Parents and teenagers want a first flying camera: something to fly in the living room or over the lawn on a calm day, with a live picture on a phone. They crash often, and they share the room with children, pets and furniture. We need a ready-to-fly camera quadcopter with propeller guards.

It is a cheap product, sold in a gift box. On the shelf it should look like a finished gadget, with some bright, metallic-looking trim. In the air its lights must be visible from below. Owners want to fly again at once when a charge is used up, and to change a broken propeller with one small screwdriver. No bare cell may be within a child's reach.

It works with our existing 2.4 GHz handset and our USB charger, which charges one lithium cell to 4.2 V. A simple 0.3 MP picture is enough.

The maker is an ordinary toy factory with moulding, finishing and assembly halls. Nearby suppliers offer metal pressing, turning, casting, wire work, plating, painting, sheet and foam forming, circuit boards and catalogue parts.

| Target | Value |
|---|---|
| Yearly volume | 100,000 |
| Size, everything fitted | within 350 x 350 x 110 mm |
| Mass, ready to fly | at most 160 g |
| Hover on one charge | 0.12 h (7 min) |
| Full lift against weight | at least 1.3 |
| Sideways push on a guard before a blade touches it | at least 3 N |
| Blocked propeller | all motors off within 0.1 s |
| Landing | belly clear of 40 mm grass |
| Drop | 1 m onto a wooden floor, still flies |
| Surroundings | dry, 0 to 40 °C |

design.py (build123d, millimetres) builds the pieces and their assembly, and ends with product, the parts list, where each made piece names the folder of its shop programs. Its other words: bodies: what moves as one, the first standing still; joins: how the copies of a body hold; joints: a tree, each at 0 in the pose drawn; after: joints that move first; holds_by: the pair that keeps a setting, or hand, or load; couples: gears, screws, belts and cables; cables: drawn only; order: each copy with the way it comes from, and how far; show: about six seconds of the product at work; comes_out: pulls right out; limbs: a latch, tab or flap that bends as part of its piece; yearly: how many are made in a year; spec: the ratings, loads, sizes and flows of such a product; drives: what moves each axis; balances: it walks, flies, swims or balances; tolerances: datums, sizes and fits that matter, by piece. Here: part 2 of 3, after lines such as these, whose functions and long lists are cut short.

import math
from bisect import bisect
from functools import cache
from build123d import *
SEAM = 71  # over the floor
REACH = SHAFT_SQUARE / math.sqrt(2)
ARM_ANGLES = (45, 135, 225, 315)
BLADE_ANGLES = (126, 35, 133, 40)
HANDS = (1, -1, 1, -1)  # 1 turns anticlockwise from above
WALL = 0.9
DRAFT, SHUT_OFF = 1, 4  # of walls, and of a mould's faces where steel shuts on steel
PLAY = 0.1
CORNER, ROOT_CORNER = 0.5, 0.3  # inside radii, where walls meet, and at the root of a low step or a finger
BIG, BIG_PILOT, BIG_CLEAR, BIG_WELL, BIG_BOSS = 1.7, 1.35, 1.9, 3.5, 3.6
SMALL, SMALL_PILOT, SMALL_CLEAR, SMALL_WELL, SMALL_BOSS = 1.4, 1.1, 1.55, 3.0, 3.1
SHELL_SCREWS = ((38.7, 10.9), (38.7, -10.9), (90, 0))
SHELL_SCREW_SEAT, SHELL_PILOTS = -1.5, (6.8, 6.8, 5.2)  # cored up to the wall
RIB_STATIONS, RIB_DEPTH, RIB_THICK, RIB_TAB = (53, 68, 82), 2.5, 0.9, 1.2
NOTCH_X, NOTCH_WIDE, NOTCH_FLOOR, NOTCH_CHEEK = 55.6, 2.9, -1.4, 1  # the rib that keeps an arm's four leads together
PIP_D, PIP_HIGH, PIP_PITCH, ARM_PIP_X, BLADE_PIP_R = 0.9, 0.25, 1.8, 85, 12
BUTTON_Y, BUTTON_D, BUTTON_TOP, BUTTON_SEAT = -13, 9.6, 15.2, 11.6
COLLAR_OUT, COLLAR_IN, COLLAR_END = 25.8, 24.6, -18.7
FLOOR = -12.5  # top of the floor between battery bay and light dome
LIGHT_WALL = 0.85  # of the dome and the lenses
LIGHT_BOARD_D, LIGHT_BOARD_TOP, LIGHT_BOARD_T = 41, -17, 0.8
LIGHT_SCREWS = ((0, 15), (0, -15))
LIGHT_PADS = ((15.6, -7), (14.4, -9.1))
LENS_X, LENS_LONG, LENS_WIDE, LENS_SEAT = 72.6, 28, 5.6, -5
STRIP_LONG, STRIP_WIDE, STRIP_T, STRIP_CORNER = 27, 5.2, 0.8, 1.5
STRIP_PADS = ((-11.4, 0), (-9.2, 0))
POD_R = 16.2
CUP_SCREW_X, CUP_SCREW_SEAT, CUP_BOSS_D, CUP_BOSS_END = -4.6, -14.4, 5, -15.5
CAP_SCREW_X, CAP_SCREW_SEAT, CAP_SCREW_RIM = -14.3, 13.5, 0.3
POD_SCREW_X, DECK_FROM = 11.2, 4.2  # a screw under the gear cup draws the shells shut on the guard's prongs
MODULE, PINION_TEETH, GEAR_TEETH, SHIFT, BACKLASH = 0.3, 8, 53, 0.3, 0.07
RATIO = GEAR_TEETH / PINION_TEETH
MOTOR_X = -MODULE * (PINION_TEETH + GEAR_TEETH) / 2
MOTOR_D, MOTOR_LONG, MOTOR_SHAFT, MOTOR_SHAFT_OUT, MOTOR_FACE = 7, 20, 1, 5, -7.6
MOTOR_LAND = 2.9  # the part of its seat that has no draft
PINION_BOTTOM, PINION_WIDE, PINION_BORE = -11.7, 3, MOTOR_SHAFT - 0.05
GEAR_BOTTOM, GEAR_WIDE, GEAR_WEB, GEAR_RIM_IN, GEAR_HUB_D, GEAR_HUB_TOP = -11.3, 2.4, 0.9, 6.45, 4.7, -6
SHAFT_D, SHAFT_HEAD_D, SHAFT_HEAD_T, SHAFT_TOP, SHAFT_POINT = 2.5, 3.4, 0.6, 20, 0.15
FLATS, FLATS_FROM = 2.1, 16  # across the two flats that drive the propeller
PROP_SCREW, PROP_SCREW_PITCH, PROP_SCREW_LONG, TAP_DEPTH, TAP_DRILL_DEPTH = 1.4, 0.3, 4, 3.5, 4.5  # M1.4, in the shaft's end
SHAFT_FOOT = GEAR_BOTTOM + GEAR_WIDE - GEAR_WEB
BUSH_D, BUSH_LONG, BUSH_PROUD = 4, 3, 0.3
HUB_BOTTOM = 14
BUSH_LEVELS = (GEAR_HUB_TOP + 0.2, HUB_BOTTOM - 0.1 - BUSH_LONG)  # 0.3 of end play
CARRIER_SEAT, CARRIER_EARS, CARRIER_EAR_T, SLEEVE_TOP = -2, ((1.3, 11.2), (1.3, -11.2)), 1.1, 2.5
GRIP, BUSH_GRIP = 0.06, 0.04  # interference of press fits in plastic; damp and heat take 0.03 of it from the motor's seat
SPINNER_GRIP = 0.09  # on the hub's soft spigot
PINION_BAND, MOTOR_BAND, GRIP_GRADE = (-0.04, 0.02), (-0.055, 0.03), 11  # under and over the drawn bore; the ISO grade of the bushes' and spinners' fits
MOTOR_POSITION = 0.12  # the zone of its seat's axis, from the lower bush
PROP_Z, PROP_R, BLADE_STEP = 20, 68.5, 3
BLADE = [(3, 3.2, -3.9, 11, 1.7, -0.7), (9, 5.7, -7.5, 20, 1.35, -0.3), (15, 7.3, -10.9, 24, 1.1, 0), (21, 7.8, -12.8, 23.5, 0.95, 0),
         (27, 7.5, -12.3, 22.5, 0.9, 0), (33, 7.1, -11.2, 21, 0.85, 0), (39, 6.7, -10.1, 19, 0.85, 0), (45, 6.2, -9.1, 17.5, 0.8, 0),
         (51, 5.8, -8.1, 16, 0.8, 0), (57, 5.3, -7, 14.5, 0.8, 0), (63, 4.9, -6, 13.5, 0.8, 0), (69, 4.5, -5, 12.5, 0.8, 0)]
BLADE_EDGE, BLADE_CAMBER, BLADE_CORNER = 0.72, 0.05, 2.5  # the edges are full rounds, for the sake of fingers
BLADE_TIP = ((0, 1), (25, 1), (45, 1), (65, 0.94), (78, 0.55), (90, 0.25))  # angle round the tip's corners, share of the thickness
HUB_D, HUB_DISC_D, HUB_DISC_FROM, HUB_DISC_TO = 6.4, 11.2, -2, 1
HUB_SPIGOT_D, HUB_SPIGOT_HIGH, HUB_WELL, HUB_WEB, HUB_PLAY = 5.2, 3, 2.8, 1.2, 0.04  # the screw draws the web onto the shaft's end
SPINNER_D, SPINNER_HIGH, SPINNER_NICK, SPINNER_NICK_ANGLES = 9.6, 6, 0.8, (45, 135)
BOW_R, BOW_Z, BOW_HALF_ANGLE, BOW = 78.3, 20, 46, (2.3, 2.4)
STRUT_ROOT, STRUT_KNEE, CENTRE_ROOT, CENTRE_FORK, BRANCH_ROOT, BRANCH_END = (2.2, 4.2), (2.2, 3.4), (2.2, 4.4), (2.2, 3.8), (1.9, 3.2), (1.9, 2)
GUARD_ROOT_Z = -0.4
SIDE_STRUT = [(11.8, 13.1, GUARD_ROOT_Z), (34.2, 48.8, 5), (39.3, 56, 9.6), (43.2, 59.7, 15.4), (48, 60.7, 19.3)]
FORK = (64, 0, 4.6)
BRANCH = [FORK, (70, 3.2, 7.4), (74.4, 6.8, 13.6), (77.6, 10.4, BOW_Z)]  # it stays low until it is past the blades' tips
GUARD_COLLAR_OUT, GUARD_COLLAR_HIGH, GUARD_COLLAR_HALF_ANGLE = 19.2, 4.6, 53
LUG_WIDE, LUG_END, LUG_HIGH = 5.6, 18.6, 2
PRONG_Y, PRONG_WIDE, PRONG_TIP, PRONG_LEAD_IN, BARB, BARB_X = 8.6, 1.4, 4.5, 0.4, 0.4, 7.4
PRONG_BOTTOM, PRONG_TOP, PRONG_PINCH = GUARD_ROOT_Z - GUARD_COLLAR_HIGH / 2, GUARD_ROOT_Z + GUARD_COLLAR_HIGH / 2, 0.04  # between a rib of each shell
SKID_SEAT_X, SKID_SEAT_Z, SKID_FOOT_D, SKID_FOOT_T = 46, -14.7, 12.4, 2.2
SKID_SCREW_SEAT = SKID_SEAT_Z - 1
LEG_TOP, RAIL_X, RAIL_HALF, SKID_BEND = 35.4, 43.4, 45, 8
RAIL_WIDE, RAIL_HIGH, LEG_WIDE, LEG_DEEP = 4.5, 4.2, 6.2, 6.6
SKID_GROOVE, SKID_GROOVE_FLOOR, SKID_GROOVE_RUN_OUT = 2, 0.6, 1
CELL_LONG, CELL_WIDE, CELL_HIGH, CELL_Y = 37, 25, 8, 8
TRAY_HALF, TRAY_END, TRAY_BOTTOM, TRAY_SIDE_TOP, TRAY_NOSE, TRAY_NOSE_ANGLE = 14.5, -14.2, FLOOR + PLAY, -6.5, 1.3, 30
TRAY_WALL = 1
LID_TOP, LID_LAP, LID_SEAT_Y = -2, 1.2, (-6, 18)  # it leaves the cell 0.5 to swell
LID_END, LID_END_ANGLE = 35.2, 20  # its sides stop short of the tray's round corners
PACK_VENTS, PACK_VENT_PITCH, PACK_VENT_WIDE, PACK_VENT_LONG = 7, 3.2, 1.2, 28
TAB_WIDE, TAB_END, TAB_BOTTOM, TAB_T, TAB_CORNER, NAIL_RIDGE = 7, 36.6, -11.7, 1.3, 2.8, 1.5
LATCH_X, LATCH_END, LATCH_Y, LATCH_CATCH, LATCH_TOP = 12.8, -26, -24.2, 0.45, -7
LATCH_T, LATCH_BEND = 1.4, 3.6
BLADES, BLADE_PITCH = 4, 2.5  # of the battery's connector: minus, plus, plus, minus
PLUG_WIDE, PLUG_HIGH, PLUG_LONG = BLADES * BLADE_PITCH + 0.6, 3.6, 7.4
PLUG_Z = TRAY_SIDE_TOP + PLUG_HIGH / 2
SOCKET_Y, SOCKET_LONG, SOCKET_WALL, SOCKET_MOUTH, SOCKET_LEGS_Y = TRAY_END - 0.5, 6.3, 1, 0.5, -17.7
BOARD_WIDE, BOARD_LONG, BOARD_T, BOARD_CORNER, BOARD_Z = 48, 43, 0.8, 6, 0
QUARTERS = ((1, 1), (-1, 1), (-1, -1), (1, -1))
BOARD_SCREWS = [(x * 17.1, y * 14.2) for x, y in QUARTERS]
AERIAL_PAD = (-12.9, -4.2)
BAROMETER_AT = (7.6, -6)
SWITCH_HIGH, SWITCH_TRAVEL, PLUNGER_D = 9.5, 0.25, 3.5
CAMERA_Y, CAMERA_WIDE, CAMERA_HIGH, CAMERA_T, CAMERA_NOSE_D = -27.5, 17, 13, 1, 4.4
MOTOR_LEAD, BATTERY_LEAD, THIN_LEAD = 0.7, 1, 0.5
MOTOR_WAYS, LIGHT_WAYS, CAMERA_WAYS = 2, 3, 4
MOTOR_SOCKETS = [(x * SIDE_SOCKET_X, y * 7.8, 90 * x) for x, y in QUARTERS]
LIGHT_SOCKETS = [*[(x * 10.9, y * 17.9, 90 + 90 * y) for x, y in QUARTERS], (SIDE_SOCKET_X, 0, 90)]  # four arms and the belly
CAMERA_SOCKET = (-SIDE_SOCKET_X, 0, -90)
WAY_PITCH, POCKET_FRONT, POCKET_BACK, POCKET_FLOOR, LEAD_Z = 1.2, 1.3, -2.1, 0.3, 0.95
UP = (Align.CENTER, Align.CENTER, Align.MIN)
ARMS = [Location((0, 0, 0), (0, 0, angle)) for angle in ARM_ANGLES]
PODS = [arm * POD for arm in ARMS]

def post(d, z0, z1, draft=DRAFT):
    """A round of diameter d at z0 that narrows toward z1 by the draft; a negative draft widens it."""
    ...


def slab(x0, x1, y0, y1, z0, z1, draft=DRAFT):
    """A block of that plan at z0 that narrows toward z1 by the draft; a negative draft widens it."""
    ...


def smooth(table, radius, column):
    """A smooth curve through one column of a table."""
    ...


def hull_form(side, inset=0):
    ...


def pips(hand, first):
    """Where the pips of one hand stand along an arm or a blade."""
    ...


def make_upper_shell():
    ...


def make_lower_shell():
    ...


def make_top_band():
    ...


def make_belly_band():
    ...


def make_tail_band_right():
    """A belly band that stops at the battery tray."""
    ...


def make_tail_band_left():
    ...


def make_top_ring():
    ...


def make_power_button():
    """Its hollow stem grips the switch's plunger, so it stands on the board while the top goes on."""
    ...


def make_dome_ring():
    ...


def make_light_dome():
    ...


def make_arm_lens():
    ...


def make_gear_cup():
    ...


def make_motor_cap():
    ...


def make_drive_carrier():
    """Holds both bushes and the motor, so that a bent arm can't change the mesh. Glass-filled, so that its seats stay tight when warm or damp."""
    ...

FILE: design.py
def toothed(teeth, shift, backlash, z):
    """An involute wheel of 20 degrees, with a tooth on +x."""
    pitch, pressure = MODULE * teeth / 2, math.radians(20)
    base, tip, root = pitch * math.cos(pressure), pitch + MODULE * (1 + shift), pitch - MODULE * (1.25 - shift)
    involute = lambda a: math.tan(a) - a
    at_pitch = (MODULE * (math.pi / 2 + 2 * shift * math.tan(pressure)) - backlash) / 2 / pitch
    half = lambda r: math.degrees(at_pitch + involute(pressure) - involute(math.acos(min(base / r, 1))))
    start, step, edges = max(base, root), 360 / teeth, []
    for k in range(teeth):
        spot = lambda r, s, ahead=0: Vector(r, 0, z).rotate(Axis.Z, (k + ahead) * step + s * half(r))
        for s in (-1, 1):
            edges.append(Edge.make_three_point_arc(spot(start, s), spot((start + tip) / 2, s), spot(tip, s)))
            if start > root:
                edges.append(Edge.make_line(spot(root, s), spot(start, s)))
        edges += [Edge.make_line(spot(tip, -1), spot(tip, 1)), Edge.make_line(spot(root, 1), spot(root, -1, 1))]
    return Face(Wire(edges))


@cache
def make_main_gear():
    with BuildPart() as gear:
        extrude(toothed(GEAR_TEETH, -SHIFT, BACKLASH, GEAR_BOTTOM), amount=GEAR_WIDE, dir=(0, 0, 1))
        add(post(2 * GEAR_RIM_IN, SHAFT_FOOT, GEAR_BOTTOM - 1, -DRAFT), mode=Mode.SUBTRACT)
        add(post(GEAR_HUB_D, SHAFT_FOOT, GEAR_HUB_TOP))
        with PolarLocations(4.4, 6):
            add(post(2.4, GEAR_BOTTOM, GEAR_HUB_TOP, 0), mode=Mode.SUBTRACT)
        add(post(SHAFT_D - GRIP, SHAFT_FOOT, GEAR_HUB_TOP, 0), mode=Mode.SUBTRACT)
        add(post(SHAFT_D + 0.3, SHAFT_FOOT, SHAFT_FOOT + 0.4, 30), mode=Mode.SUBTRACT)
    return gear.part


@cache
def make_pinion():
    with BuildPart() as pinion:
        extrude(toothed(PINION_TEETH, SHIFT, 0, PINION_BOTTOM), amount=PINION_WIDE, dir=(0, 0, 1))
        add(post(PINION_BORE, PINION_BOTTOM, PINION_BOTTOM + PINION_WIDE, 0), mode=Mode.SUBTRACT)
    return pinion.part


def flatted(d, across, z0, z1):
    """A round with two flats."""
    with BuildPart() as part:
        with BuildSketch(Plane.XY.offset(z0)):
            Circle(d / 2)
            Rectangle(2 * d, across, mode=Mode.INTERSECT)
        extrude(amount=z1 - z0)
    return part.part


@cache
def make_rotor_shaft():
    """Headed, so that lift can't draw it through the wheel. Two flats drive the propeller, and a screw in its end keeps it on."""
    # It is knurled where the wheel sits, but drawn plain
    with BuildPart() as shaft:
        add(post(SHAFT_D, SHAFT_FOOT, SHAFT_TOP, 0))
        chamfer(shaft.edges().sort_by(Axis.Z)[-1], SHAFT_POINT)
        add(post(SHAFT_HEAD_D, SHAFT_FOOT, SHAFT_FOOT - SHAFT_HEAD_T, 0))
        add([slab(-SHAFT_D, SHAFT_D, s * FLATS / 2, s * SHAFT_D, FLATS_FROM, SHAFT_TOP, 0) for s in (1, -1)], mode=Mode.SUBTRACT)
        add([post(PROP_SCREW, SHAFT_TOP, SHAFT_TOP - TAP_DEPTH, 0), post(PROP_SCREW - PROP_SCREW_PITCH, SHAFT_TOP, SHAFT_TOP - TAP_DRILL_DEPTH, 0)], mode=Mode.SUBTRACT)
    return shaft.part


def blade_section(r, inset=0, share=1):
    """A blade's section, with round edges; toward the tip it is drawn in and keeps only a share of its thickness."""
    lead, trail, angle, thick, rise = [smooth(BLADE, r, column) for column in range(1, 6)]
    inset += BLADE_EDGE / 2
    back, middle, front = blade_line((r, lead - inset, trail + inset, angle, thick, rise))
    half = Vector(0, 0, share * thick / 2 / math.cos(math.radians(angle)))
    aft, fore = [(p - middle).normalized() * (share * BLADE_EDGE / 2) for p in (back, front)]
    top = [back + aft.rotate(Axis.X, -90), middle + half, front + fore.rotate(Axis.X, 90)]
    bottom = [back + aft.rotate(Axis.X, 90), middle - half, front + fore.rotate(Axis.X, -90)]
    return Face(Wire([Edge.make_spline(top, parameters=[0, 1, 2]), Edge.make_three_point_arc(top[2], front + fore, bottom[2]),
                      Edge.make_spline(bottom[::-1], parameters=[0, 1, 2]), Edge.make_three_point_arc(bottom[0], back + aft, top[0])]))


def blade_line(row):
    """Trailing edge, middle and leading edge of a blade's mean line."""
    r, lead, trail, angle, _, rise = row
    slope, middle = math.tan(math.radians(angle)), (lead + trail) / 2
    return [Vector(r, y, PROP_Z + rise + y * slope + lift) for y, lift in ((trail, 0), (middle, BLADE_CAMBER * (lead - trail) * math.tanh(r / 12)), (lead, 0))]


def blade_pips(hand):
    """The pips on one blade, on top of its middle line."""
    rows = [(r, *[smooth(BLADE, r, column) for column in range(1, 6)]) for r in pips(hand, BLADE_PIP_R)]
    return [Pos(p.X, hand * p.Y, p.Z) * post(PIP_D, 0, row[4] / 2 + PIP_HIGH + 0.15, 5) for row in rows for p in [blade_line(row)[1]]]


@cache
def propeller_form():
    """An anticlockwise propeller."""
    shoulder = PROP_R - BLADE_CORNER
    with BuildPart() as blade:
        loft([blade_section(r) for r in range(BLADE[0][0], int(shoulder) + 1, BLADE_STEP)])
        loft([blade_section(shoulder + BLADE_CORNER * math.sin(a), BLADE_CORNER * (1 - math.cos(a)), share)
              for turn, share in BLADE_TIP for a in [math.radians(turn)]], ruled=True)
    disc_top = PROP_Z + HUB_DISC_TO
    with BuildPart() as propeller:
        with PolarLocations(0, 2):
            add(blade.part)
        add(post(HUB_DISC_D, PROP_Z + HUB_DISC_FROM + 0.1, disc_top, 0))
        add(post(SPINNER_D + 0.4, disc_top, disc_top + 5, 0), mode=Mode.SUBTRACT)
        add(post(HUB_D, PROP_Z - 1, HUB_BOTTOM))
        add(post(HUB_SPIGOT_D, disc_top, disc_top + HUB_SPIGOT_HIGH, 0))
        chamfer(propeller.edges().filter_by(GeomType.CIRCLE).filter_by(lambda e: abs(e.radius - HUB_SPIGOT_D / 2) < 0.01).sort_by(Axis.Z)[-1], 0.2)
        add([post(HUB_WELL, SHAFT_TOP + HUB_WEB, disc_top + HUB_SPIGOT_HIGH, -DRAFT), post(SMALL_CLEAR, SHAFT_TOP, disc_top + 1, 0)], mode=Mode.SUBTRACT)
        bore = SHAFT_D + HUB_PLAY
        add([flatted(bore, FLATS + HUB_PLAY, HUB_BOTTOM, SHAFT_TOP), post(bore, HUB_BOTTOM, FLATS_FROM + 0.1, 0), post(bore, FLATS_FROM + 0.1, FLATS_FROM + 0.6, 25),
             post(SHAFT_D + 0.5, HUB_BOTTOM, HUB_BOTTOM + 0.5, 30)], mode=Mode.SUBTRACT)
    return propeller.part


@cache
def make_propeller_a():
    """Turns anticlockwise."""
    with BuildPart() as propeller:
        add(propeller_form())
        with PolarLocations(0, 2):
            add(blade_pips(1))
    return propeller.part


@cache
def make_propeller_b():
    """Turns clockwise."""
    with BuildPart() as propeller:
        add(mirror(propeller_form(), Plane.XZ, mode=Mode.PRIVATE))
        with PolarLocations(0, 2):
            add(blade_pips(-1))
    return propeller.part


def spinner_form(inset):
    r, tip = SPINNER_D / 2 - inset, SPINNER_HIGH - inset
    with BuildPart() as form:
        with BuildSketch(Plane.XZ):
            with BuildLine():
                flank = Spline((r, 0), (0.9 * r, 0.42 * tip), (0.5 * r, 0.8 * tip), (0, tip), tangents=((-0.05, 1), (-1, 0.25)))
                Polyline(flank @ 1, (0, 0), flank @ 0)
            make_face()
        revolve(axis=Axis.Z)
    return form.part


@cache
def make_spinner():
    """Pushed onto the hub, over the screw and the stubs of the gates; two nicks take a fingernail."""
    socket = HUB_SPIGOT_HIGH + PLAY
    with BuildPart() as spinner:
        add(spinner_form(0))
        add([post(HUB_SPIGOT_D - SPINNER_GRIP, 0, socket, 0), post(HUB_SPIGOT_D + 0.5, 0, 0.5, 35), post(HUB_SPIGOT_D - SPINNER_GRIP, socket, SPINNER_HIGH - 1.4, 45)], mode=Mode.SUBTRACT)
        with Locations(*[Rot(0, 0, angle) for angle in SPINNER_NICK_ANGLES]):
            add(slab(SPINNER_D / 2 - SPINNER_NICK, SPINNER_D, -SPINNER_NICK / 2, SPINNER_NICK / 2, 0, SPINNER_NICK, 3), mode=Mode.SUBTRACT)
    return spinner.part


def side_strut():
    """The middle line of a side strut: straight to its knee, then up and round into the bow."""
    root, knee = Vector(SIDE_STRUT[0]), Vector(SIDE_STRUT[1])
    bow_end = Vector(BOW_R, 0, BOW_Z).rotate(Axis.Z, BOW_HALF_ANGLE)
    turn = Edge.make_spline([*map(Vector, SIDE_STRUT[1:]), bow_end], [(knee - root).normalized(), Vector(0, -1, 0).rotate(Axis.Z, BOW_HALF_ANGLE)])
    return [Edge.make_line(root, knee), turn]


def fork():
    """The middle lines of the centre strut and of one branch."""
    branch = Edge.make_spline([*map(Vector, BRANCH)], [Vector(1, 0.42, 0.25).normalized(), Vector(1, 1.1, 1.1).normalized()])
    return Edge.make_line((LUG_END + 0.9, 0, GUARD_ROOT_Z), FORK), branch


def oval(path, t, size):
    """The section of a rod, square to its path."""
    plane = Plane(path @ t, x_dir=(path % t).cross(Vector(0, 0, 1)), z_dir=path % t)
    return Face(Wire([Edge.make_ellipse(size[0] / 2, size[1] / 2, plane, start, start + 90) for start in range(0, 360, 90)]))


def rod(path, start, end, steps=1):
    """A rod along the path, whose oval changes evenly from start to end."""
    with BuildPart() as part:
        loft([oval(path, k / steps, [a + (b - a) * k / steps for a, b in zip(start, end)]) for k in range(steps + 1)])
    return part.part


@cache
def make_guard():
    (strut, turn), (centre, branch) = side_strut(), fork()
    wide = GUARD_COLLAR_OUT - POD_R - PLAY
    inner, outer = PRONG_Y - PRONG_WIDE / 2, PRONG_Y + PRONG_WIDE / 2
    with BuildPart() as prong:
        with BuildSketch(Plane.XY.offset(PRONG_BOTTOM)):
            root = math.sqrt((POD_R + 1) ** 2 - PRONG_Y ** 2)
            Polygon((PRONG_TIP, inner), (root, inner), (root, outer), (PRONG_TIP + 1, outer), (PRONG_TIP, outer - 0.3), align=None)
        extrude(amount=GUARD_COLLAR_HIGH)
        chamfer(prong.faces().sort_by(Axis.X)[0].edges().filter_by(Axis.Y), PRONG_LEAD_IN)
        with BuildSketch(Plane.XY.offset(PRONG_BOTTOM)):  # the barb's back slopes at 45 degrees, so that a firm pull frees the guard
            crest = outer + 0.15 + BARB
            Polygon((PRONG_TIP + 1, outer), (BARB_X + 0.05, outer), (BARB_X - 0.1 - BARB, crest), (BARB_X - 0.3 - BARB, crest), align=None)
        extrude(amount=GUARD_COLLAR_HIGH / 2)
    with BuildPart() as loop:
        revolve(oval(turn, 1, BOW), Axis((0, 0, 0), (0, 0, -1)), 2 * BOW_HALF_ANGLE)
        for solid in (rod(strut, STRUT_ROOT, STRUT_KNEE), rod(turn, STRUT_KNEE, BOW, 14)):
            add([solid, solid.mirror(Plane.XZ)])
    with BuildPart() as knot:
        with BuildSketch(Plane.XZ):
            Ellipse(CENTRE_FORK[0] / 2 + 0.1, CENTRE_FORK[1] / 2 + 0.1)
            split(bisect_by=Plane.YZ)
        revolve(axis=Axis.Z)
    with BuildPart() as guard:
        with BuildSketch(Plane.XY.offset(GUARD_ROOT_Z)):
            SlotArc(Edge.make_circle(GUARD_COLLAR_OUT - wide / 2, Plane.XY, 3 - GUARD_COLLAR_HALF_ANGLE, GUARD_COLLAR_HALF_ANGLE - 3), wide)
            with Locations((LUG_END, 0)):
                RectangleRounded(3.4, LUG_WIDE + 3.4, 1.2)
            with Locations((LUG_END - 3 + 0.2, 0)):
                Rectangle(6, LUG_WIDE + 0.4, mode=Mode.SUBTRACT)
        extrude(amount=GUARD_COLLAR_HIGH / 2, both=True)
        add([prong.part, prong.part.mirror(Plane.XZ)])
        add([loop.part, rod(centre, CENTRE_ROOT, CENTRE_FORK)])
        with Locations(FORK):
            add(knot.part)
        tine = rod(branch, BRANCH_ROOT, BRANCH_END, 10)
        add(tine)
        add(tine.mirror(Plane.XZ))
    return guard.part


def skid_x(z):
    """The skid lies in a plane that leans outward."""
    top, bottom = SKID_SEAT_Z - SKID_FOOT_T, RAIL_HIGH / 2 - SEAM
    return LEG_TOP + (RAIL_X - LEG_TOP) * (z - top) / (bottom - top)


def skid_section(edge, t, stout):
    """An oval, cored from the inboard side; stout runs from 1 at the top of a leg to 0 on the rail."""
    place = edge @ t
    wide, high = RAIL_WIDE + (LEG_WIDE - RAIL_WIDE) * stout, RAIL_HIGH + (LEG_DEEP - RAIL_HIGH) * stout
    mouth, floor = SKID_GROOVE / 2 + 0.4 * stout, SKID_GROOVE / 2 - 0.2 + 0.4 * stout
    lip, bottom = -wide / 2 * math.sqrt(1 - (2 * mouth / high) ** 2), SKID_GROOVE_FLOOR - SKID_GROOVE_RUN_OUT * stout
    with BuildSketch(Plane((skid_x(place.Z), place.Y, place.Z), x_dir=(1, 0, 0), z_dir=edge % t)) as section:
        with BuildLine():
            Spline((lip, -mouth), (0, -high / 2), (wide / 2, 0), (0, high / 2), (lip, mouth))
            Polyline((lip, mouth), (bottom, floor), (bottom, -floor), (lip, -mouth))
        make_face()
    return section.sketch.face()


def skid_path():
    """One leg and half the rail, seen from the side."""
    rail_z = RAIL_HIGH / 2 - SEAM
    with BuildLine() as path:
        FilletPolyline((0, LEG_TOP - 0.3, SKID_SEAT_Z - SKID_FOOT_T + 0.9), (0, RAIL_HALF, rail_z), (0, 0, rail_z), radius=SKID_BEND)
    return path.wire()


@cache
def make_skid():
    foot, foot_bottom = SKID_SEAT_X / math.sqrt(2), SKID_SEAT_Z - SKID_FOOT_T
    leg, bend, rail = skid_path().order_edges()
    with BuildPart() as pad:
        with BuildSketch(Plane.XZ):
            Polygon((0, SKID_SEAT_Z), (SKID_FOOT_D / 2 - 0.05, SKID_SEAT_Z), (SKID_FOOT_D / 2, foot_bottom + 0.4), (2.4, foot_bottom - 0.1), (0, foot_bottom - 0.1), align=None)
        revolve(axis=Axis.Z)
    with BuildPart() as skid:
        loft([skid_section(leg, 0, 1), skid_section(bend, 0, 0.12)], ruled=True)
        loft([skid_section(bend, k / 6, 0.12 - k / 50) for k in range(7)])
        loft([skid_section(bend, 1, 0), skid_section(rail, 1, 0)], ruled=True)
        with Locations((foot, foot)):
            add(pad.part)
            add(post(BIG_WELL, SKID_SCREW_SEAT, foot_bottom - 12, -DRAFT), mode=Mode.SUBTRACT)
            add(post(BIG_CLEAR, SKID_SEAT_Z + 1, foot_bottom, 0), mode=Mode.SUBTRACT)
        mirror(about=Plane.XZ)
    return skid.part


def pack_prism(inset, z0, z1, draft):
    """The pack's plan, with the chamfers that lead it into the bay, from z0 to z1; a negative draft widens it."""
    lean = math.radians(TRAY_NOSE_ANGLE)
    half, end = TRAY_HALF - inset, TRAY_END + inset
    nose = TRAY_NOSE - inset * (1 + math.tan(lean) - 1 / math.cos(lean))
    side = [(half - nose, end), (half, end + nose / math.tan(lean)), (half, 45)]
    with BuildPart() as prism:
        with BuildSketch(Plane.XY.offset(z0)):
            Polygon(*side, *[(-x, y) for x, y in side[::-1]], align=None)
        extrude(amount=z1 - z0, taper=draft)
    return prism.part


@cache
def tray_block(inset):
    """The tray, solid; its face is a piece of the hull. With an inset, the room in it, whose corners are round."""
    with BuildPart() as block:
        add(pack_prism(inset, TRAY_BOTTOM + inset, 0.5, -DRAFT))
        if inset == TRAY_WALL:
            fillet(block.edges().filter_by(lambda e: e.center().Y < CELL_Y and e.center().Z < TRAY_SIDE_TOP + 1) + block.faces().sort_by(Axis.Z)[0].edges(), CORNER)
        add(hull_form(-1, inset), mode=Mode.INTERSECT)
        if inset == TRAY_WALL:
            fillet(block.edges().filter_by(lambda e: e.center().Y > COLLAR_OUT and abs(e.center().X) > 1 and e.center().Z < -1), CORNER)
    return block.part


def over_tray():
    """All that lies above the tray's rim, which rises from its low sides to its face."""
    with BuildPart() as room:
        with BuildSketch(Plane.YZ):
            Polygon((-60, TRAY_SIDE_TOP), (22, TRAY_SIDE_TOP), (28, -0.15), (60, -0.15), (60, 30), (-60, 30), align=None)
        extrude(amount=40, both=True)
    return room.part


def pack_vents(z):
    """Slits by which the cell's heat leaves."""
    with BuildSketch(Plane.XY.offset(z)) as slits:
        with Locations((0, CELL_Y - 4)), GridLocations(PACK_VENT_PITCH, 0, PACK_VENTS, 1):
            SlotOverall(PACK_VENT_LONG, PACK_VENT_WIDE, rotation=90)
    return slits.sketch


@cache
def make_battery_tray():
    with BuildPart() as ridge:  # for a fingernail, under the tab's end
        with BuildSketch(Plane.XY.offset(TAB_BOTTOM)):
            with Locations((0, TAB_END - 5)):
                RectangleRounded(TAB_WIDE - 0.2, 9.8, TAB_CORNER - 0.1)
                Rectangle(TAB_WIDE, 10 - 2 * TAB_T, mode=Mode.SUBTRACT)
            with Locations((0, TAB_END - 10)):
                Rectangle(TAB_WIDE, 5, mode=Mode.SUBTRACT)
        extrude(amount=-NAIL_RIDGE, taper=3)
    with BuildPart() as tray:
        add(tray_block(0))
        with BuildSketch(Plane.XY.offset(TAB_BOTTOM)):
            with Locations((0, TAB_END - 5)):
                RectangleRounded(TAB_WIDE, 10, TAB_CORNER)
        extrude(amount=TAB_T)
        add(ridge.part)
        add(tray_block(TRAY_WALL), mode=Mode.SUBTRACT)
        add(over_tray(), mode=Mode.SUBTRACT)
        with BuildSketch(Plane.XY.offset(LATCH_TOP)):  # two sprung fingers with a ramp each way
            Polygon((LATCH_X - LATCH_T, TRAY_END + 0.5), (LATCH_X - LATCH_T, LATCH_END), (LATCH_X - 0.2, LATCH_END), (LATCH_X + 0.2 + LATCH_CATCH, LATCH_Y - 0.3),
                    (LATCH_X + 0.2 + LATCH_CATCH, LATCH_Y + 0.3), (LATCH_X, LATCH_Y + 0.95), (LATCH_X, TRAY_END + 0.5), align=None)
            mirror(about=Plane.YZ)
        extrude(amount=TRAY_BOTTOM - LATCH_TOP, taper=DRAFT)
        roots = tray.edges().filter_by_position(Axis.Y, TRAY_END - 0.2, TRAY_END).filter_by_position(Axis.Z, TRAY_BOTTOM + 1, LATCH_TOP - 1)
        fillet(roots.filter_by(lambda e: abs(e.center().X) < LATCH_X), ROOT_CORNER)
        for s in (1, -1):
            add(slab(s * PLUG_WIDE / 2, s * (PLUG_WIDE / 2 + 2.4), TRAY_END - 0.1, TRAY_END + TRAY_WALL - 0.1, TRAY_SIDE_TOP, PLUG_Z + PLUG_HIGH / 2, 0.5))  # cheeks for the plug
            for y in LID_SEAT_Y:  # the lid's seats
                add(slab(s * (CELL_WIDE / 2 + 0.3), s * (TRAY_HALF - TRAY_WALL / 2), y - RIB_THICK / 2, y + RIB_THICK / 2, TRAY_SIDE_TOP - LID_LAP, TRAY_BOTTOM + TRAY_WALL / 2, -DRAFT))
        extrude(pack_vents(TRAY_BOTTOM), amount=TRAY_WALL, mode=Mode.SUBTRACT)
    return tray.part


def lid_prism(inset):
    return pack_prism(TRAY_WALL - 0.06 + inset, TRAY_SIDE_TOP - LID_LAP, LID_TOP - inset, DRAFT)


def lid_end():
    return Plane((0, LID_END, LID_TOP), x_dir=(1, 0, 0), z_dir=Vector(0, 1, 0).rotate(Axis.X, -LID_END_ANGLE))


def plug_notch():
    return slab(-PLUG_WIDE / 2 - 1.2, PLUG_WIDE / 2 + 1.2, TRAY_END, TRAY_END + 3, LID_TOP - WALL, TRAY_BOTTOM, -3)


@cache
def make_battery_lid():
    """It stands in the tray and is welded to it, which shuts the cell in and holds the plug down."""
    with BuildPart() as room:
        add(lid_prism(WALL))
        fillet(room.edges().filter_by(lambda e: e.center().Y < LID_END and e.center().Z > TRAY_SIDE_TOP), CORNER)
    with BuildPart() as lid:
        add(lid_prism(0))
        add([room.part, plug_notch()], mode=Mode.SUBTRACT)
        add(hull_form(-1, TRAY_WALL + PLAY), mode=Mode.INTERSECT)
        split(bisect_by=lid_end(), keep=Keep.BOTTOM)
        extrude(pack_vents(LID_TOP - WALL), amount=WALL, mode=Mode.SUBTRACT)
    return lid.part


@cache
def make_flight_board():
    with BuildPart() as board:
        with BuildSketch():
            RectangleRounded(BOARD_WIDE, BOARD_LONG, BOARD_CORNER)
            with Locations(*BOARD_SCREWS):
                Circle(BIG_CLEAR / 2, mode=Mode.SUBTRACT)
        extrude(amount=BOARD_T)
    return board.part


@cache
def make_light_board():
    with BuildPart() as board:
        with BuildSketch():
            Circle(LIGHT_BOARD_D / 2)
            with Locations(*LIGHT_SCREWS):
                Circle(SMALL_CLEAR / 2, mode=Mode.SUBTRACT)
        extrude(amount=LIGHT_BOARD_T)
    return board.part


@cache
def make_light_strip():
    with BuildPart() as board:
        with BuildSketch():
            RectangleRounded(STRIP_LONG, STRIP_WIDE, STRIP_CORNER)
        extrude(amount=STRIP_T)
    return board.part


# Bought parts

@cache
def make_motor_can():
    with BuildPart() as can:
        add(post(MOTOR_D, 0, -MOTOR_LONG, 0))
        fillet(can.edges().group_by(Axis.Z)[-1], 0.4)
        add(post(2.5, 0, 0.5, 0))
        add(post(MOTOR_D - 1, -MOTOR_LONG, 0.4 - MOTOR_LONG, 0), mode=Mode.SUBTRACT)
        add(post(MOTOR_SHAFT + 0.06, 0.5, 2 - MOTOR_LONG, 0), mode=Mode.SUBTRACT)
    return can.part


@cache
def make_motor_shaft():
    with BuildPart() as shaft:
        add(post(MOTOR_SHAFT, MOTOR_SHAFT_OUT, 3 - MOTOR_LONG, 0))
        chamfer(shaft.edges().group_by(Axis.Z)[-1], 0.1)
    return shaft.part


@cache
def make_bush():
    with BuildPart() as bush:
        add(post(BUSH_D, 0, BUSH_LONG, 0))
        chamfer(bush.edges().filter_by(GeomType.CIRCLE), 0.2)
        add(post(SHAFT_D + 0.04, 0, BUSH_LONG, 0), mode=Mode.SUBTRACT)
    return bush.part


@cache
def make_screw(d, length, pointed=True):
    """Pan head, cross recess; a self-tapping screw is pointed."""
    tip, taper = (0.09 * d, 0.8 * d) if pointed else (0.38 * d, 0.12 * d)
    with BuildPart() as screw:
        with BuildSketch(Plane.XZ):
            Polygon((0, -length), (tip, -length), (d / 2, taper - length), (d / 2, 0), (0.95 * d, 0), (0.95 * d, 0.48 * d), (0.65 * d, 0.83 * d), (0, 0.83 * d), align=None)
        revolve(axis=Axis.Z)
        with BuildSketch(Plane.XY.offset(0.83 * d)):
            Rectangle(1.05 * d, 0.24 * d)
            Rectangle(0.24 * d, 1.05 * d)
        extrude(amount=-0.45 * d, mode=Mode.SUBTRACT)
    return screw.part


@cache
def make_cell():
    with BuildPart() as cell:
        Box(CELL_WIDE, CELL_LONG, CELL_HIGH, align=UP)
        fillet(cell.edges(), 1.4)
    return cell.part


@cache
def make_battery_plug():
    """Four contacts, two for each pole; a chamfered corner keys it. Its collars straddle the tray's end wall."""
    with BuildPart() as plug:
        with BuildSketch(Plane.XZ) as section:
            Rectangle(PLUG_WIDE, PLUG_HIGH)
            chamfer(section.vertices().group_by(Axis.Y)[-1].sort_by(Axis.X)[-1], 0.9)
        extrude(amount=PLUG_LONG)
        chamfer(plug.faces().sort_by(Axis.Y)[0].edges(), 0.6)
        with Locations((0, -0.3, 0)):
            Box(PLUG_WIDE + 2, 0.6, PLUG_HIGH)
        with Locations((0, -TRAY_WALL - 1, 0)):
            Box(PLUG_WIDE + 2, 0.5, PLUG_HIGH)
    return plug.part


@cache
def make_battery_socket():
    """It hangs under the flight board; its mouth and the plug's nose together take up 1.1 mm."""
    with BuildPart() as socket:
        add(slab(-PLUG_WIDE / 2 - SOCKET_WALL, PLUG_WIDE / 2 + SOCKET_WALL, -0.2, -SOCKET_LONG, -PLUG_HIGH / 2 - SOCKET_WALL, BOARD_Z - PLUG_Z, 0))
        with BuildSketch(Plane.XZ) as section:
            Rectangle(PLUG_WIDE + PLAY, PLUG_HIGH + PLAY)
            chamfer(section.vertices().group_by(Axis.Y)[-1].sort_by(Axis.X)[-1], 0.9)
        extrude(amount=SOCKET_LONG - 0.9, mode=Mode.SUBTRACT)
        chamfer(socket.faces().sort_by(Axis.Y)[-1].inner_wires()[0].edges(), SOCKET_MOUTH)
    return socket.part


def pocket(ways, grow, z0, z1):
    """A lead's plug in plan; a slot beside its first way keys it."""
    half = ways * WAY_PITCH / 2 + 0.35 + grow
    with BuildPart() as part:
        add(slab(-half, half, POCKET_BACK - grow, POCKET_FRONT + grow, z0, z1, 0))
        add(slab(0.5 - half, 1 - half, POCKET_FRONT - 0.5, POCKET_FRONT + 1, z0, z1, 0), mode=Mode.SUBTRACT)
    return part.part


@cache
def make_lead_socket(ways):
    half = ways * WAY_PITCH / 2
    with BuildPart() as socket:
        add(slab(-half - 0.9, half + 0.9, POCKET_BACK - 0.4, POCKET_FRONT + 0.7, 0, 1.4, 0))
        add([pocket(ways, 0, POCKET_FLOOR, 2), slab(-half, half, POCKET_BACK - 1, 0, LEAD_Z - 0.4, 2, 0)], mode=Mode.SUBTRACT)
    return socket.part


@cache
def make_lead_plug(ways):
    with BuildPart() as plug:
        add(pocket(ways, 0.01, POCKET_FLOOR, 1.55))
        chamfer(plug.faces().sort_by(Axis.Z)[0].edges(), 0.15)
    return plug.part


@cache
def make_camera():
    """Board, WiFi shield behind it, and the lens on its holder, looking along -y."""
    with BuildPart() as camera:
        Box(CAMERA_WIDE, CAMERA_T, CAMERA_HIGH)
        with Locations((0, CAMERA_T, 1)):
            Box(12, 1.4, 8)
        with Locations((0, -CAMERA_T - 0.5, 0)):
            Box(8, 2, 8)
        with Locations(Location((0, 0, 0), (90, 0, 0))):
            add(post(6.4, 2.5, 5, 0))
            add(post(CAMERA_NOSE_D, 5, 7.6, 0))
            add(post(CAMERA_NOSE_D - 1.4, 7.6, 7, 45), mode=Mode.SUBTRACT)
    return camera.part


@cache
def make_switch_body():
    with BuildPart() as body:
        Box(6, 6, 3.5, align=UP)
        with GridLocations(7.4, 4.5, 2, 2):
            Box(1.6, 0.7, 0.3, align=UP)
        add(post(PLUNGER_D + 0.2, 3.5, 2.2, 0), mode=Mode.SUBTRACT)
    return body.part

@cache
def make_switch_plunger():
    with BuildPart() as plunger:
        add(post(PLUNGER_D, 2.7, SWITCH_HIGH, 0))
        chamfer(plunger.edges().group_by(Axis.Z)[-1], 0.15)
    return plunger.part


@cache
def make_barometer_foam():
    with BuildPart() as foam:
        Box(5, 5, 3, align=UP)
        Box(3.4, 3.4, 1.3, align=UP, mode=Mode.SUBTRACT)
    return foam.part


BODY = Location((0, 0, SEAM))
ARM_AT = [BODY * arm for arm in ARMS]
POD_AT = [BODY * pod for pod in PODS]
ROTOR_AT = [pod * Rot(0, 0, blade - arm) for pod, blade, arm in zip(POD_AT, BLADE_ANGLES, ARM_ANGLES)]
DOWN = Rot(180, 0, 0)
BOARD_TOP = BOARD_Z + BOARD_T
MOTOR_PLUGS, LIGHT_PLUGS, (CAMERA_PLUG,) = [[Pos(x, y, BOARD_TOP) * Rot(0, 0, turn) for x, y, turn in places] for places in (MOTOR_SOCKETS, LIGHT_SOCKETS, [CAMERA_SOCKET])]

if __name__ == "__main__":
    assembly = Compound(children=[
        BODY * make_lower_shell(),  # Lower shell-1
        BODY * make_upper_shell(),  # Upper shell-1
        BODY * make_top_ring(),  # Top ring-1
        BODY * Pos(0, BUTTON_Y) * make_power_button(),  # Power button-1
        *[arm * make_top_band() for arm in ARM_AT],  # Top band
        ARM_AT[0] * make_tail_band_right(),  # Tail band right-1
        ARM_AT[1] * make_tail_band_left(),  # Tail band left-1
        *[arm * make_belly_band() for arm in ARM_AT[2:]],  # Belly band
        BODY * make_dome_ring(),  # Dome ring-1
        BODY * make_light_dome(),  # Light dome-1
        BODY * Pos(0, 0, LIGHT_BOARD_TOP) * DOWN * make_light_board(),  # Light board-1
        *[arm * Pos(LENS_X, 0) * make_arm_lens() for arm in ARM_AT],  # Arm lens
        *[arm * Pos(LENS_X, 0, LENS_SEAT + LIGHT_WALL + STRIP_T) * DOWN * make_light_strip() for arm in ARM_AT],  # Light strip
        *[pod * make_gear_cup() for pod in POD_AT],  # Gear cup
        *[pod * make_motor_cap() for pod in POD_AT],  # Motor cap
        *[pod * make_drive_carrier() for pod in POD_AT],  # Drive carrier
        *[pod * Pos(0, 0, z) * make_bush() for pod in POD_AT for z in BUSH_LEVELS],  # Bush
        *[pod * Pos(MOTOR_X, 0, MOTOR_FACE) * DOWN * make_motor_can() for pod in POD_AT],  # Motor
        *[pod * Pos(MOTOR_X, 0, MOTOR_FACE) * DOWN * make_motor_shaft() for pod in POD_AT],  # Motor shaft
        *[pod * Pos(MOTOR_X, 0) * make_pinion() for pod in POD_AT],  # Pinion
        *[pod * Rot(0, 0, 180 + 180 / GEAR_TEETH) * make_main_gear() for pod in POD_AT],  # Main gear
        *[rotor * make_rotor_shaft() for rotor in ROTOR_AT],  # Rotor shaft
        *[rotor * make_propeller_a() for rotor in ROTOR_AT[0::2]],  # Propeller A
        *[rotor * make_propeller_b() for rotor in ROTOR_AT[1::2]],  # Propeller B
        *[rotor * Pos(0, 0, PROP_Z + HUB_DISC_TO) * make_spinner() for rotor in ROTOR_AT],  # Spinner
        *[pod * make_guard() for pod in POD_AT],  # Guard
        *[BODY * Rot(0, 0, angle) * make_skid() for angle in (0, 180)],  # Skid
        BODY * make_battery_tray(),  # Battery tray-1
        BODY * make_battery_lid(),  # Battery lid-1
        BODY * Pos(0, CELL_Y, TRAY_BOTTOM + TRAY_WALL) * make_cell(),  # Battery-1
        BODY * Pos(0, TRAY_END + TRAY_WALL + 0.6, PLUG_Z) * make_battery_plug(),  # Battery plug-1
        BODY * Pos(0, SOCKET_Y, PLUG_Z) * make_battery_socket(),  # Battery socket-1
        BODY * Pos(0, 0, BOARD_Z) * make_flight_board(),  # Flight board-1
        *[BODY * place * make_lead_socket(MOTOR_WAYS) for place in MOTOR_PLUGS],  # Motor socket
        *[BODY * place * make_lead_plug(MOTOR_WAYS) for place in MOTOR_PLUGS],  # Motor plug
        *[BODY * place * make_lead_socket(LIGHT_WAYS) for place in LIGHT_PLUGS],  # Light socket
        *[BODY * place * make_lead_plug(LIGHT_WAYS) for place in LIGHT_PLUGS],  # Light plug
        BODY * CAMERA_PLUG * make_lead_socket(CAMERA_WAYS),  # Camera socket-1
        BODY * CAMERA_PLUG * make_lead_plug(CAMERA_WAYS),  # Camera plug-1
        BODY * Pos(0, BUTTON_Y, BOARD_TOP) * make_switch_body(),  # Power switch-1
        BODY * Pos(0, BUTTON_Y, BOARD_TOP) * make_switch_plunger(),  # Switch plunger-1
        BODY * Pos(*BAROMETER_AT, BOARD_TOP) * make_barometer_foam(),  # Barometer foam-1
        BODY * Pos(0, CAMERA_Y) * make_camera(),  # Camera-1
        *[arm * Pos(x, y, SHELL_SCREW_SEAT) * DOWN * make_screw(BIG, 6) for arm in ARM_AT for x, y in SHELL_SCREWS],  # Shell screw
        *[pod * Pos(POD_SCREW_X, 0, SHELL_SCREW_SEAT) * DOWN * make_screw(SMALL, 5) for pod in POD_AT],  # Pod screw
        *[arm * Pos(SKID_SEAT_X, 0, SKID_SCREW_SEAT) * DOWN * make_screw(BIG, 5) for arm in ARM_AT],  # Skid screw
        *[BODY * Pos(x, y, BOARD_TOP) * make_screw(BIG, 5) for x, y in BOARD_SCREWS],  # Board screw
        *[BODY * Pos(x, y, LIGHT_BOARD_TOP - LIGHT_BOARD_T) * DOWN * make_screw(SMALL, 4) for x, y in LIGHT_SCREWS],  # Light screw
        *[pod * Pos(x, y, CARRIER_SEAT + CARRIER_EAR_T) * make_screw(SMALL, 5) for pod in POD_AT for x, y in CARRIER_EARS],  # Carrier screw
        *[pod * Pos(CUP_SCREW_X, 0, CUP_SCREW_SEAT) * DOWN * make_screw(SMALL, 4) for pod in POD_AT],  # Cup screw
        *[pod * Pos(CAP_SCREW_X, 0, CAP_SCREW_SEAT) * make_screw(SMALL, 4) for pod in POD_AT],  # Cap screw
        *[rotor * Pos(0, 0, SHAFT_TOP + HUB_WEB) * make_screw(PROP_SCREW, PROP_SCREW_LONG, pointed=False) for rotor in ROTOR_AT],  # Propeller screw
    ])


def wire(d, colour, start, end, spots, body="frame"):
    """A lead through spots in the body's axes; start and end are its directions at its terminals."""
    spots = [Vector(spot) for spot in spots]
    ways = [Vector(start), *[(b - a) / (b - a).length ** 2 + (c - b) / (c - b).length ** 2 for a, b, c in zip(spots, spots[1:], spots[2:])], Vector(end)]
    return {"d": d, "finish": f"{colour} plastic", "through": [[body, at(BODY, *spot), [round(v, 3) for v in way.normalized()]] for spot, way in zip(spots, ways)]}


def terminal(plug, ways, pin):
    """Where a lead leaves its plug, and the way it points; pin 0 is plus."""
    place = (plug * Pos((pin - (ways - 1) / 2) * WAY_PITCH, POCKET_BACK, LEAD_Z)).position
    return place, (plug * Pos(0, -1)).position - plug.position


def arm_wire(arm, d, colour, start, end, run):
    """A lead from its plug out along an arm. It is laid out for the first arm; the others mirror it."""
    sx, sy = QUARTERS[arm]
    turned = [Vector(spot).rotate(Axis.Z, ARM_ANGLES[0]) for spot in (end, *run)]
    end, *spots = [Vector(sx * spot.X, sy * spot.Y, spot.Z) for spot in turned]
    return wire(d, colour, start[1], end, [start[0], *spots])


def lanes(arm, pair):
    """A mirrored arm takes a plug's two leads the other way round."""
    return pair[::math.prod(QUARTERS[arm])]


def motor_wires(arm):
    """They lie in the notch, pass the end boss on both sides, rise beside the can and lie on its rear cap. Red and blue, or white and black, tell the hand."""
    x, rear, low = REACH + MOTOR_X, MOTOR_FACE + MOTOR_LONG + MOTOR_LEAD / 2 + PLAY, NOTCH_FLOOR + 0.5
    runs = ((-1, [(26.5, -13.2, 2.2), (33, -8.4, 2.6), (43, -2.6, 1.4), (NOTCH_X, -1.05, low), (66, -1.5, 1.4)]),
            (1, [(26.2, -12, 2.2), (32.4, -7.5, 2.6), (42.8, -1.7, 1.4), (NOTCH_X, -0.3, low), (66, -0.4, 1.6)]))
    return [arm_wire(arm, MOTOR_LEAD, colour, terminal(MOTOR_PLUGS[arm], MOTOR_WAYS, pin), (0, -s, 0),
                     [*run, (SHELL_SCREWS[-1][0], 2.9 * s, 1.9), (x - 4.6, 5 * s, 2.8), (x - 0.5, 6 * s, 7.2), (x, 5.7 * s, rear - 2.2), (x, 3.5 * s, rear - 0.1), (x, 1.2 * s, rear)])
            for pin, (colour, (s, run)) in enumerate(zip(("red", "blue") if HANDS[arm] < 0 else ("white", "black"), lanes(arm, runs)))]


def arm_light_wires(arm):
    (minus, _), (plus, _), back, low = *STRIP_PADS, LENS_SEAT + LIGHT_WALL + STRIP_T, NOTCH_FLOOR + 0.5
    runs = ([(27, 7.6, 2), (34, 4, 2), (43, 1.2, 1), (NOTCH_X, 0.4, low)], [(26.8, 9.6, 2), (34.2, 5.2, 2), (43, 2.1, 1), (NOTCH_X, 1.05, low)])
    return [arm_wire(arm, THIN_LEAD, colour, terminal(LIGHT_PLUGS[arm], LIGHT_WAYS, pin), (0, 0, -1), [*run, (LENS_X + pad - 2.2, run[-1][1] * 0.7, high), (LENS_X + pad, 0, back)])
            for colour, pin, pad, high, run in zip(("red", "black"), (0, LIGHT_WAYS - 1), (plus, minus), (-0.2, -0.8), lanes(arm, runs))]


def body_wires():
    cell_end, plug_end, camera_back = CELL_Y - CELL_LONG / 2, TRAY_END + TRAY_WALL + 0.6, CAMERA_Y + CAMERA_T / 2
    up, down, fore, aft = (0, 0, 1), (0, 0, -1), (0, -1, 0), (0, 1, 0)
    leads = [wire(BATTERY_LEAD, colour, aft, aft, [(x, plug_end, PLUG_Z), (x, cell_end, PLUG_Z - 0.3)], "battery")
             for k, colour in enumerate(("black", "red", "red", "black")) for x in [(k - (BLADES - 1) / 2) * BLADE_PITCH]]
    for colour, pin, pad, y in zip(("red", "black"), (0, LIGHT_WAYS - 1), LIGHT_PADS, (-4.2, -6.2)):  # the belly light's come up through the floor, round the board's edge
        start, out = terminal(LIGHT_PLUGS[-1], LIGHT_WAYS, pin)
        side = pin / 2
        leads.append(wire(THIN_LEAD, colour, out, down, [start, (26.2 + side, start.Y - 0.4, -1), (23.4 + side, y + 1.4 + pin, -7), (19.6 + side, y + 0.6, -12.4), (17 - side / 2, y - 1.6, -14), (*pad, LIGHT_BOARD_TOP)]))
    for pin, colour in enumerate(("red", "yellow", "green", "black")):  # plus, serial line out and in, minus
        start, out = terminal(CAMERA_PLUG, CAMERA_WAYS, pin)
        leads.append(wire(THIN_LEAD, colour, out, fore, [start, (-27.6 + 0.7 * pin, start.Y - 3.2, 4), (-24.4 + 0.8 * pin, -13 + 0.4 * pin, 5.2), (-13 + 0.4 * pin, -19.6 + 0.7 * pin, 4.6), (-7.3, camera_back, 1.4 + pin)]))
    return [*leads,
            wire(THIN_LEAD, "grey", up, aft, [(*AERIAL_PAD, BOARD_TOP), (-16, -2.6, 6), (-25, 2, 6.6), (-29.5, 15, 4.4)]),
            wire(THIN_LEAD, "grey", aft, (1, -1, 0), [(7, camera_back, 4.6), (10.5, -22, 7), (18, -21, 7.6), (28, -29, 6.4)])]


def copies(name, count):
    return [f"{name}-{k + 1}" for k in range(count)]


def at(frame, x=0, y=0, z=0):
    return [round(v, 3) for v in (frame * Location((x, y, z))).position]


def way(frame, x=0, y=0, z=0):
    return [round(v, 5) for v in (frame * Location((x, y, z))).position - frame.position]


def put(names, direction=None, travel=30):
    step = {"put": names if isinstance(names, list) else [names]}
    return {**step, "from": direction, "travel": travel} if direction else step


def moulded(name, material, finish):
    return {name: {"folder": name.lower().replace(" ", "_"), "material": material, "finish": finish}}


WHITE, ABOVE, BELOW = "#f3f2ef plastic", [0, 0, 1], [0, 0, -1]
MOTOR = "coreless motor 7 x 20, shaft 1, 3.7 V, 55000 rpm, 0.55 ohm; two of each hand"
SWITCH = "tactile switch 6 x 6 x 9.5, surface mount, 1.6 N"
PROPELLERS = ("Propeller A-1", "Propeller B-1", "Propeller A-2", "Propeller B-2")
LOWER_BANDS = ("Tail band right-1", "Tail band left-1", "Belly band-1", "Belly band-2")
FOUR = range(1, 5)
CONNECTORS = {"Motor": (MOTOR_WAYS, len(MOTOR_SOCKETS)), "Light": (LIGHT_WAYS, len(LIGHT_SOCKETS)), "Camera": (CAMERA_WAYS, 1)}
LEAD_SOCKETS, LEAD_PLUGS = [[copy for name, (_, count) in CONNECTORS.items() for copy in copies(f"{name} {half}", count)] for half in ("socket", "plug")]

product = {
    "name": "S7 camera quadcopter",
    "yearly": 100000,
    "pieces": {
        **moulded("Lower shell", "ABS", WHITE), **moulded("Upper shell", "ABS", WHITE), **moulded("Gear cup", "ABS", WHITE),
        **moulded("Battery tray", "ABS", WHITE), **moulded("Battery lid", "ABS", WHITE), **moulded("Guard", "PP", WHITE), **moulded("Skid", "PP", WHITE),
        **moulded("Propeller A", "PP", "#ebe7e6 plastic"), **moulded("Propeller B", "PP", "#ebe7e6 plastic"),
        **moulded("Motor cap", "ABS", "chrome"), **moulded("Spinner", "ABS", "chrome"), **moulded("Power button", "ABS", "chrome"),
        **moulded("Top ring", "ABS", "chrome"), **moulded("Dome ring", "ABS", "chrome"), **moulded("Top band", "ABS", "chrome"),
        **moulded("Belly band", "ABS", "chrome"), **moulded("Tail band right", "ABS", "chrome"), **moulded("Tail band left", "ABS", "chrome"),
        **moulded("Light dome", "PS", "clear"), **moulded("Arm lens", "PS", "clear"),
        **moulded("Drive carrier", "PA6-GF30", "#e6e2d6 plastic"), **moulded("Main gear", "acetal (POM)", "#dcc27a plastic"), **moulded("Pinion", "PA6", "#e6e2d6 plastic"),
        "Rotor shaft": {"folder": "rotor_shaft", "material": "stainless steel 304", "finish": "steel",
                        "threads": [{"male": False, "d": PROP_SCREW, "pitch": PROP_SCREW_PITCH, "from": [0, 0, SHAFT_TOP], "to": [0, 0, SHAFT_TOP - TAP_DEPTH]}]},
        "Flight board": {"folder": "flight_board", "material": "FR4", "finish": "#c8321e plastic"},
        "Light board": {"folder": "light_board", "material": "FR4", "finish": "#4f9a94 plastic"},
        "Light strip": {"folder": "light_strip", "material": "FR4", "finish": "white plastic"},
        "Motor": {"bought": MOTOR, "material": "steel, nickel plated", "finish": "nickel", "grams": 3.31},
        "Motor shaft": {"bought": MOTOR, "material": "stainless steel", "finish": "steel", "grams": 0.18},
        "Bush": {"bought": "sintered bronze bush 2.5 x 4 x 3, oiled", "material": "sintered bronze", "finish": "bronze", "grams": 0.15},
        "Battery": {"bought": "lithium polymer pouch cell 802535, 3.7 V, 600 mAh, 25 C, with protection board and thermistor", "material": "foil pouch, lithium polymer", "finish": "silver foil", "grams": 14.5},
        "Battery plug": {"bought": "battery plug for 4 blades, keyed, 2.5 mm pitch, 7 A a blade, 14 A in pairs", "material": "PA6", "finish": "black plastic", "grams": 0.35},
        "Battery socket": {"bought": "battery socket with 4 blades, keyed, right-angle, for boards, 2.5 mm pitch, 7 A a blade, 14 A in pairs", "material": "PA6", "finish": "black plastic", "grams": 0.5},
        **{f"{name} {half}": {"bought": f"wire-to-board {half}, {ways} ways, keyed, 1.2 mm pitch, top entry, 3 A", "material": "PA6", "finish": finish, "grams": 0.01 * ways}
           for name, (ways, _) in CONNECTORS.items() for half, finish in (("socket", "black plastic"), ("plug", "white plastic"))},
        "Power switch": {"bought": SWITCH, "material": "PA6", "finish": "black plastic", "grams": 0.25},
        "Switch plunger": {"bought": SWITCH, "material": "acetal (POM)", "finish": "grey plastic", "grams": 0.09},
        "Barometer foam": {"bought": "self-adhesive open-cell foam hood 5 x 5 x 3", "material": "foam", "finish": "black foam", "grams": 0.01},
        "Camera": {"bought": "WiFi camera module 0.3 MP, 3.7 V, 0.9 W, with serial port", "material": "FR4", "finish": "black plastic", "grams": 2},
        "Shell screw": {"bought": "TAPPING 1.7x6"}, "Skid screw": {"bought": "TAPPING 1.7x5"}, "Board screw": {"bought": "TAPPING 1.7x5"},
        "Light screw": {"bought": "TAPPING 1.4x4"}, "Cup screw": {"bought": "TAPPING 1.4x4"}, "Cap screw": {"bought": "TAPPING 1.4x4"},
        "Carrier screw": {"bought": "TAPPING 1.4x5"}, "Pod screw": {"bought": "TAPPING 1.4x5"},
        "Propeller screw": {"bought": "pan head screw M1.4 x 4, cross recess, with locking patch", "material": "steel", "finish": "zinc steel", "grams": 0.07,
                            "threads": [{"male": True, "d": PROP_SCREW, "pitch": PROP_SCREW_PITCH, "from": [0, 0, 0], "to": [0, 0, -PROP_SCREW_LONG]}]},
    },
    "bodies": {
        "frame": ["Lower shell-1"],
        **{f"rotor {n}": [f"Rotor shaft-{n}", f"Main gear-{n}", PROPELLERS[n - 1], f"Spinner-{n}", f"Propeller screw-{n}"] for n in FOUR},
        **{f"armature {n}": [f"Motor shaft-{n}", f"Pinion-{n}"] for n in FOUR},
        "button": ["Power button-1", "Switch plunger-1"],
        "battery": ["Battery tray-1", "Battery lid-1", "Battery-1", "Battery plug-1"],
    },
    "joins": [
        *[[f"Bush-{2 * n - k}", f"Drive carrier-{n}", "press"] for n in FOUR for k in (0, 1)],
        *[[f"Motor-{n}", f"Drive carrier-{n}", "press"] for n in FOUR],
        *[[f"Pinion-{n}", f"Motor shaft-{n}", "press"] for n in FOUR],
        *[[f"Main gear-{n}", f"Rotor shaft-{n}", "press"] for n in FOUR],
        *[[f"Spinner-{n}", PROPELLERS[n - 1], "press"] for n in FOUR], ["Power button-1", "Switch plunger-1", "press"],
        *[[f"Guard-{n}", "Lower shell-1", "snap"] for n in FOUR], ["Dome ring-1", "Lower shell-1", "snap"],
        *[[name, "Upper shell-1", "glue"] for name in ("Top ring-1", *copies("Top band", 4))],
        *[[name, "Lower shell-1", "glue"] for name in (*LOWER_BANDS, *copies("Arm lens", 4))],
        *[[f"Light strip-{n}", f"Arm lens-{n}", "glue"] for n in FOUR],
        ["Light dome-1", "Dome ring-1", "glue"], ["Battery-1", "Battery tray-1", "glue"], ["Battery plug-1", "Battery tray-1", "glue"],
        ["Battery lid-1", "Battery tray-1", "weld"], ["Barometer foam-1", "Flight board-1", "glue"],
        *[[name, "Flight board-1", "solder"] for name in ("Power switch-1", "Battery socket-1", *LEAD_SOCKETS)],
        *[[plug, socket, "press"] for plug, socket in zip(LEAD_PLUGS, LEAD_SOCKETS)],
    ],
    # These seats hold by their press fit alone, and the motor's also sets the backlash; their core pins and cavities are trimmed to these bands.
    "tolerances": {
        "Pinion": {"features": [{"at": [0, 0, PINION_BOTTOM + PINION_WIDE / 2], "d": PINION_BORE, "size": PINION_BAND}]},
        "Drive carrier": {"features": [{"at": [MOTOR_X, 0, MOTOR_FACE + MOTOR_LAND / 2], "d": MOTOR_D - GRIP, "size": MOTOR_BAND, "position": MOTOR_POSITION},
                                       *[{"at": [0, 0, z + BUSH_LONG / 2], "d": BUSH_D - BUSH_GRIP, "size": f"JS{GRIP_GRADE}"} for z in BUSH_LEVELS]]},
        "Spinner": {"features": [{"at": [0, 0, HUB_SPIGOT_HIGH / 2], "d": HUB_SPIGOT_D - SPINNER_GRIP, "size": f"JS{GRIP_GRADE}"}]},
        **{name: {"features": [{"at": [0, 0, PROP_Z + HUB_DISC_TO + HUB_SPIGOT_HIGH / 2], "d": HUB_SPIGOT_D, "size": f"js{GRIP_GRADE}"}]} for name in ("Propeller A", "Propeller B")},
    },
    "joints": [
        *[{"name": f"rotor {n}", "type": "hinge", "on": "frame", "moves": f"rotor {n}", "at": at(POD_AT[n - 1], z=PROP_Z), "axis": ABOVE} for n in FOUR],
        *[{"name": f"motor {n}", "type": "hinge", "on": "frame", "moves": f"armature {n}", "at": at(POD_AT[n - 1], MOTOR_X), "axis": ABOVE} for n in FOUR],
        {"name": "button", "type": "slide", "on": "frame", "moves": "button", "at": at(BODY, 0, BUTTON_Y, BUTTON_TOP), "axis": BELOW, "range": [0, SWITCH_TRAVEL],
         "holds_by": ["Switch plunger-1", "Power switch-1"]},
        {"name": "battery", "type": "slide", "on": "frame", "moves": "battery", "at": at(BODY, 0, 0, FLOOR), "axis": [0, 1, 0], "range": [0, 66], "comes_out": True,
         "after": {"right latch": LATCH_BEND, "left latch": LATCH_BEND},
         "holds_by": ["Battery tray-1", "Lower shell-1"]},
    ],
    "limbs": [{"name": f"{name} latch", "of": "Battery tray-1", "box": [[s * LATCH_X - 2, LATCH_END - 1, FLOOR], [s * LATCH_X + 2, TRAY_END - 0.3, LATCH_TOP + 1]],
               "at": [s * (LATCH_X - LATCH_T / 2), TRAY_END - 0.3, LATCH_TOP], "axis": [0, 0, -s], "range": [0, LATCH_BEND]} for name, s in (("right", 1), ("left", -1))],
    "couples": [{"follows": f"motor {n}", "drive": f"rotor {n}", "ratio": -RATIO, "between": [f"Pinion-{n}", f"Main gear-{n}"]} for n in FOUR],
    # At the rotor, on 3.7 V: 6.5 mN m and 5,650 rpm at full throttle, for 0.51 N of lift; it hovers at 4,600 rpm. Blocked, it gives 20 mN m for at most 20 ms until it is cut.
    "drives": [{"joint": f"rotor {n}", "by": [f"Motor-{n}", f"Motor shaft-{n}"], "rated": 0.0065, "peak": 0.02, "speed": 33900} for n in FOUR],
    "balances": True,
    # Rails. VBAT: the cell, 3.7 V, 15 A: 4.5 A in hover, 7.9 A at full throttle (9 A on a fresh cell), 10.5 A at most; through the 14 A blade connector J1.
    #        The cell's protection board opens on a short.
    #        +3V0: regulator U5 from VBAT, 3.0 V, 45 of 200 mA, for controller U1, gyro U2, barometer U3, radio U4 and comparator U6, all on the flight board.
    #        AUX: VBAT behind the resettable fuse F1 (0.75 A), 0.45 A, for the lights and the camera.
    # Motors 1 to 4: switches Q1 to Q4 (20 A) with freewheel diodes, 1.25 A each in hover, 1.85 A at full throttle; 3 A plugs J2 to J5, 28 AWG pairs along the arms.
    #        U1 reads each motor's current on a shunt of its own (R21 to R24). It ramps the throttle to stay under 2.5 A, and cuts all four motors
    #        if one draws more than that, or twice what its throttle asks, for 20 ms. So a blocked motor's 5.6 A puts 0.35 J (2 K) into its winding, and no more.
    #        Behind it, comparator U6 on +3V0 reads the same shunts, smoothed over 25 ms; at 2.7 A it latches all four gates low without U1, until the power is cycled.
    # Arm lights, 4 x 33 mA, and belly light, 72 mA: switch Q5; plugs J6 to J10, 30 AWG pairs.
    # Camera, 240 mA: high-side switch Q6; plug J11, four 30 AWG leads, of which two are U1's serial port.
    # Button: SW1 on the board wakes U5 and is read by U1; held again, it drops U5, and the gate resistors cut all motors.
    # Aerials: quarter-wave wires on J12 and on the camera. There are no brakes or encoders.
    "cables": [*[lead for arm in range(4) for lead in (*motor_wires(arm), *arm_light_wires(arm))], *body_wires()],
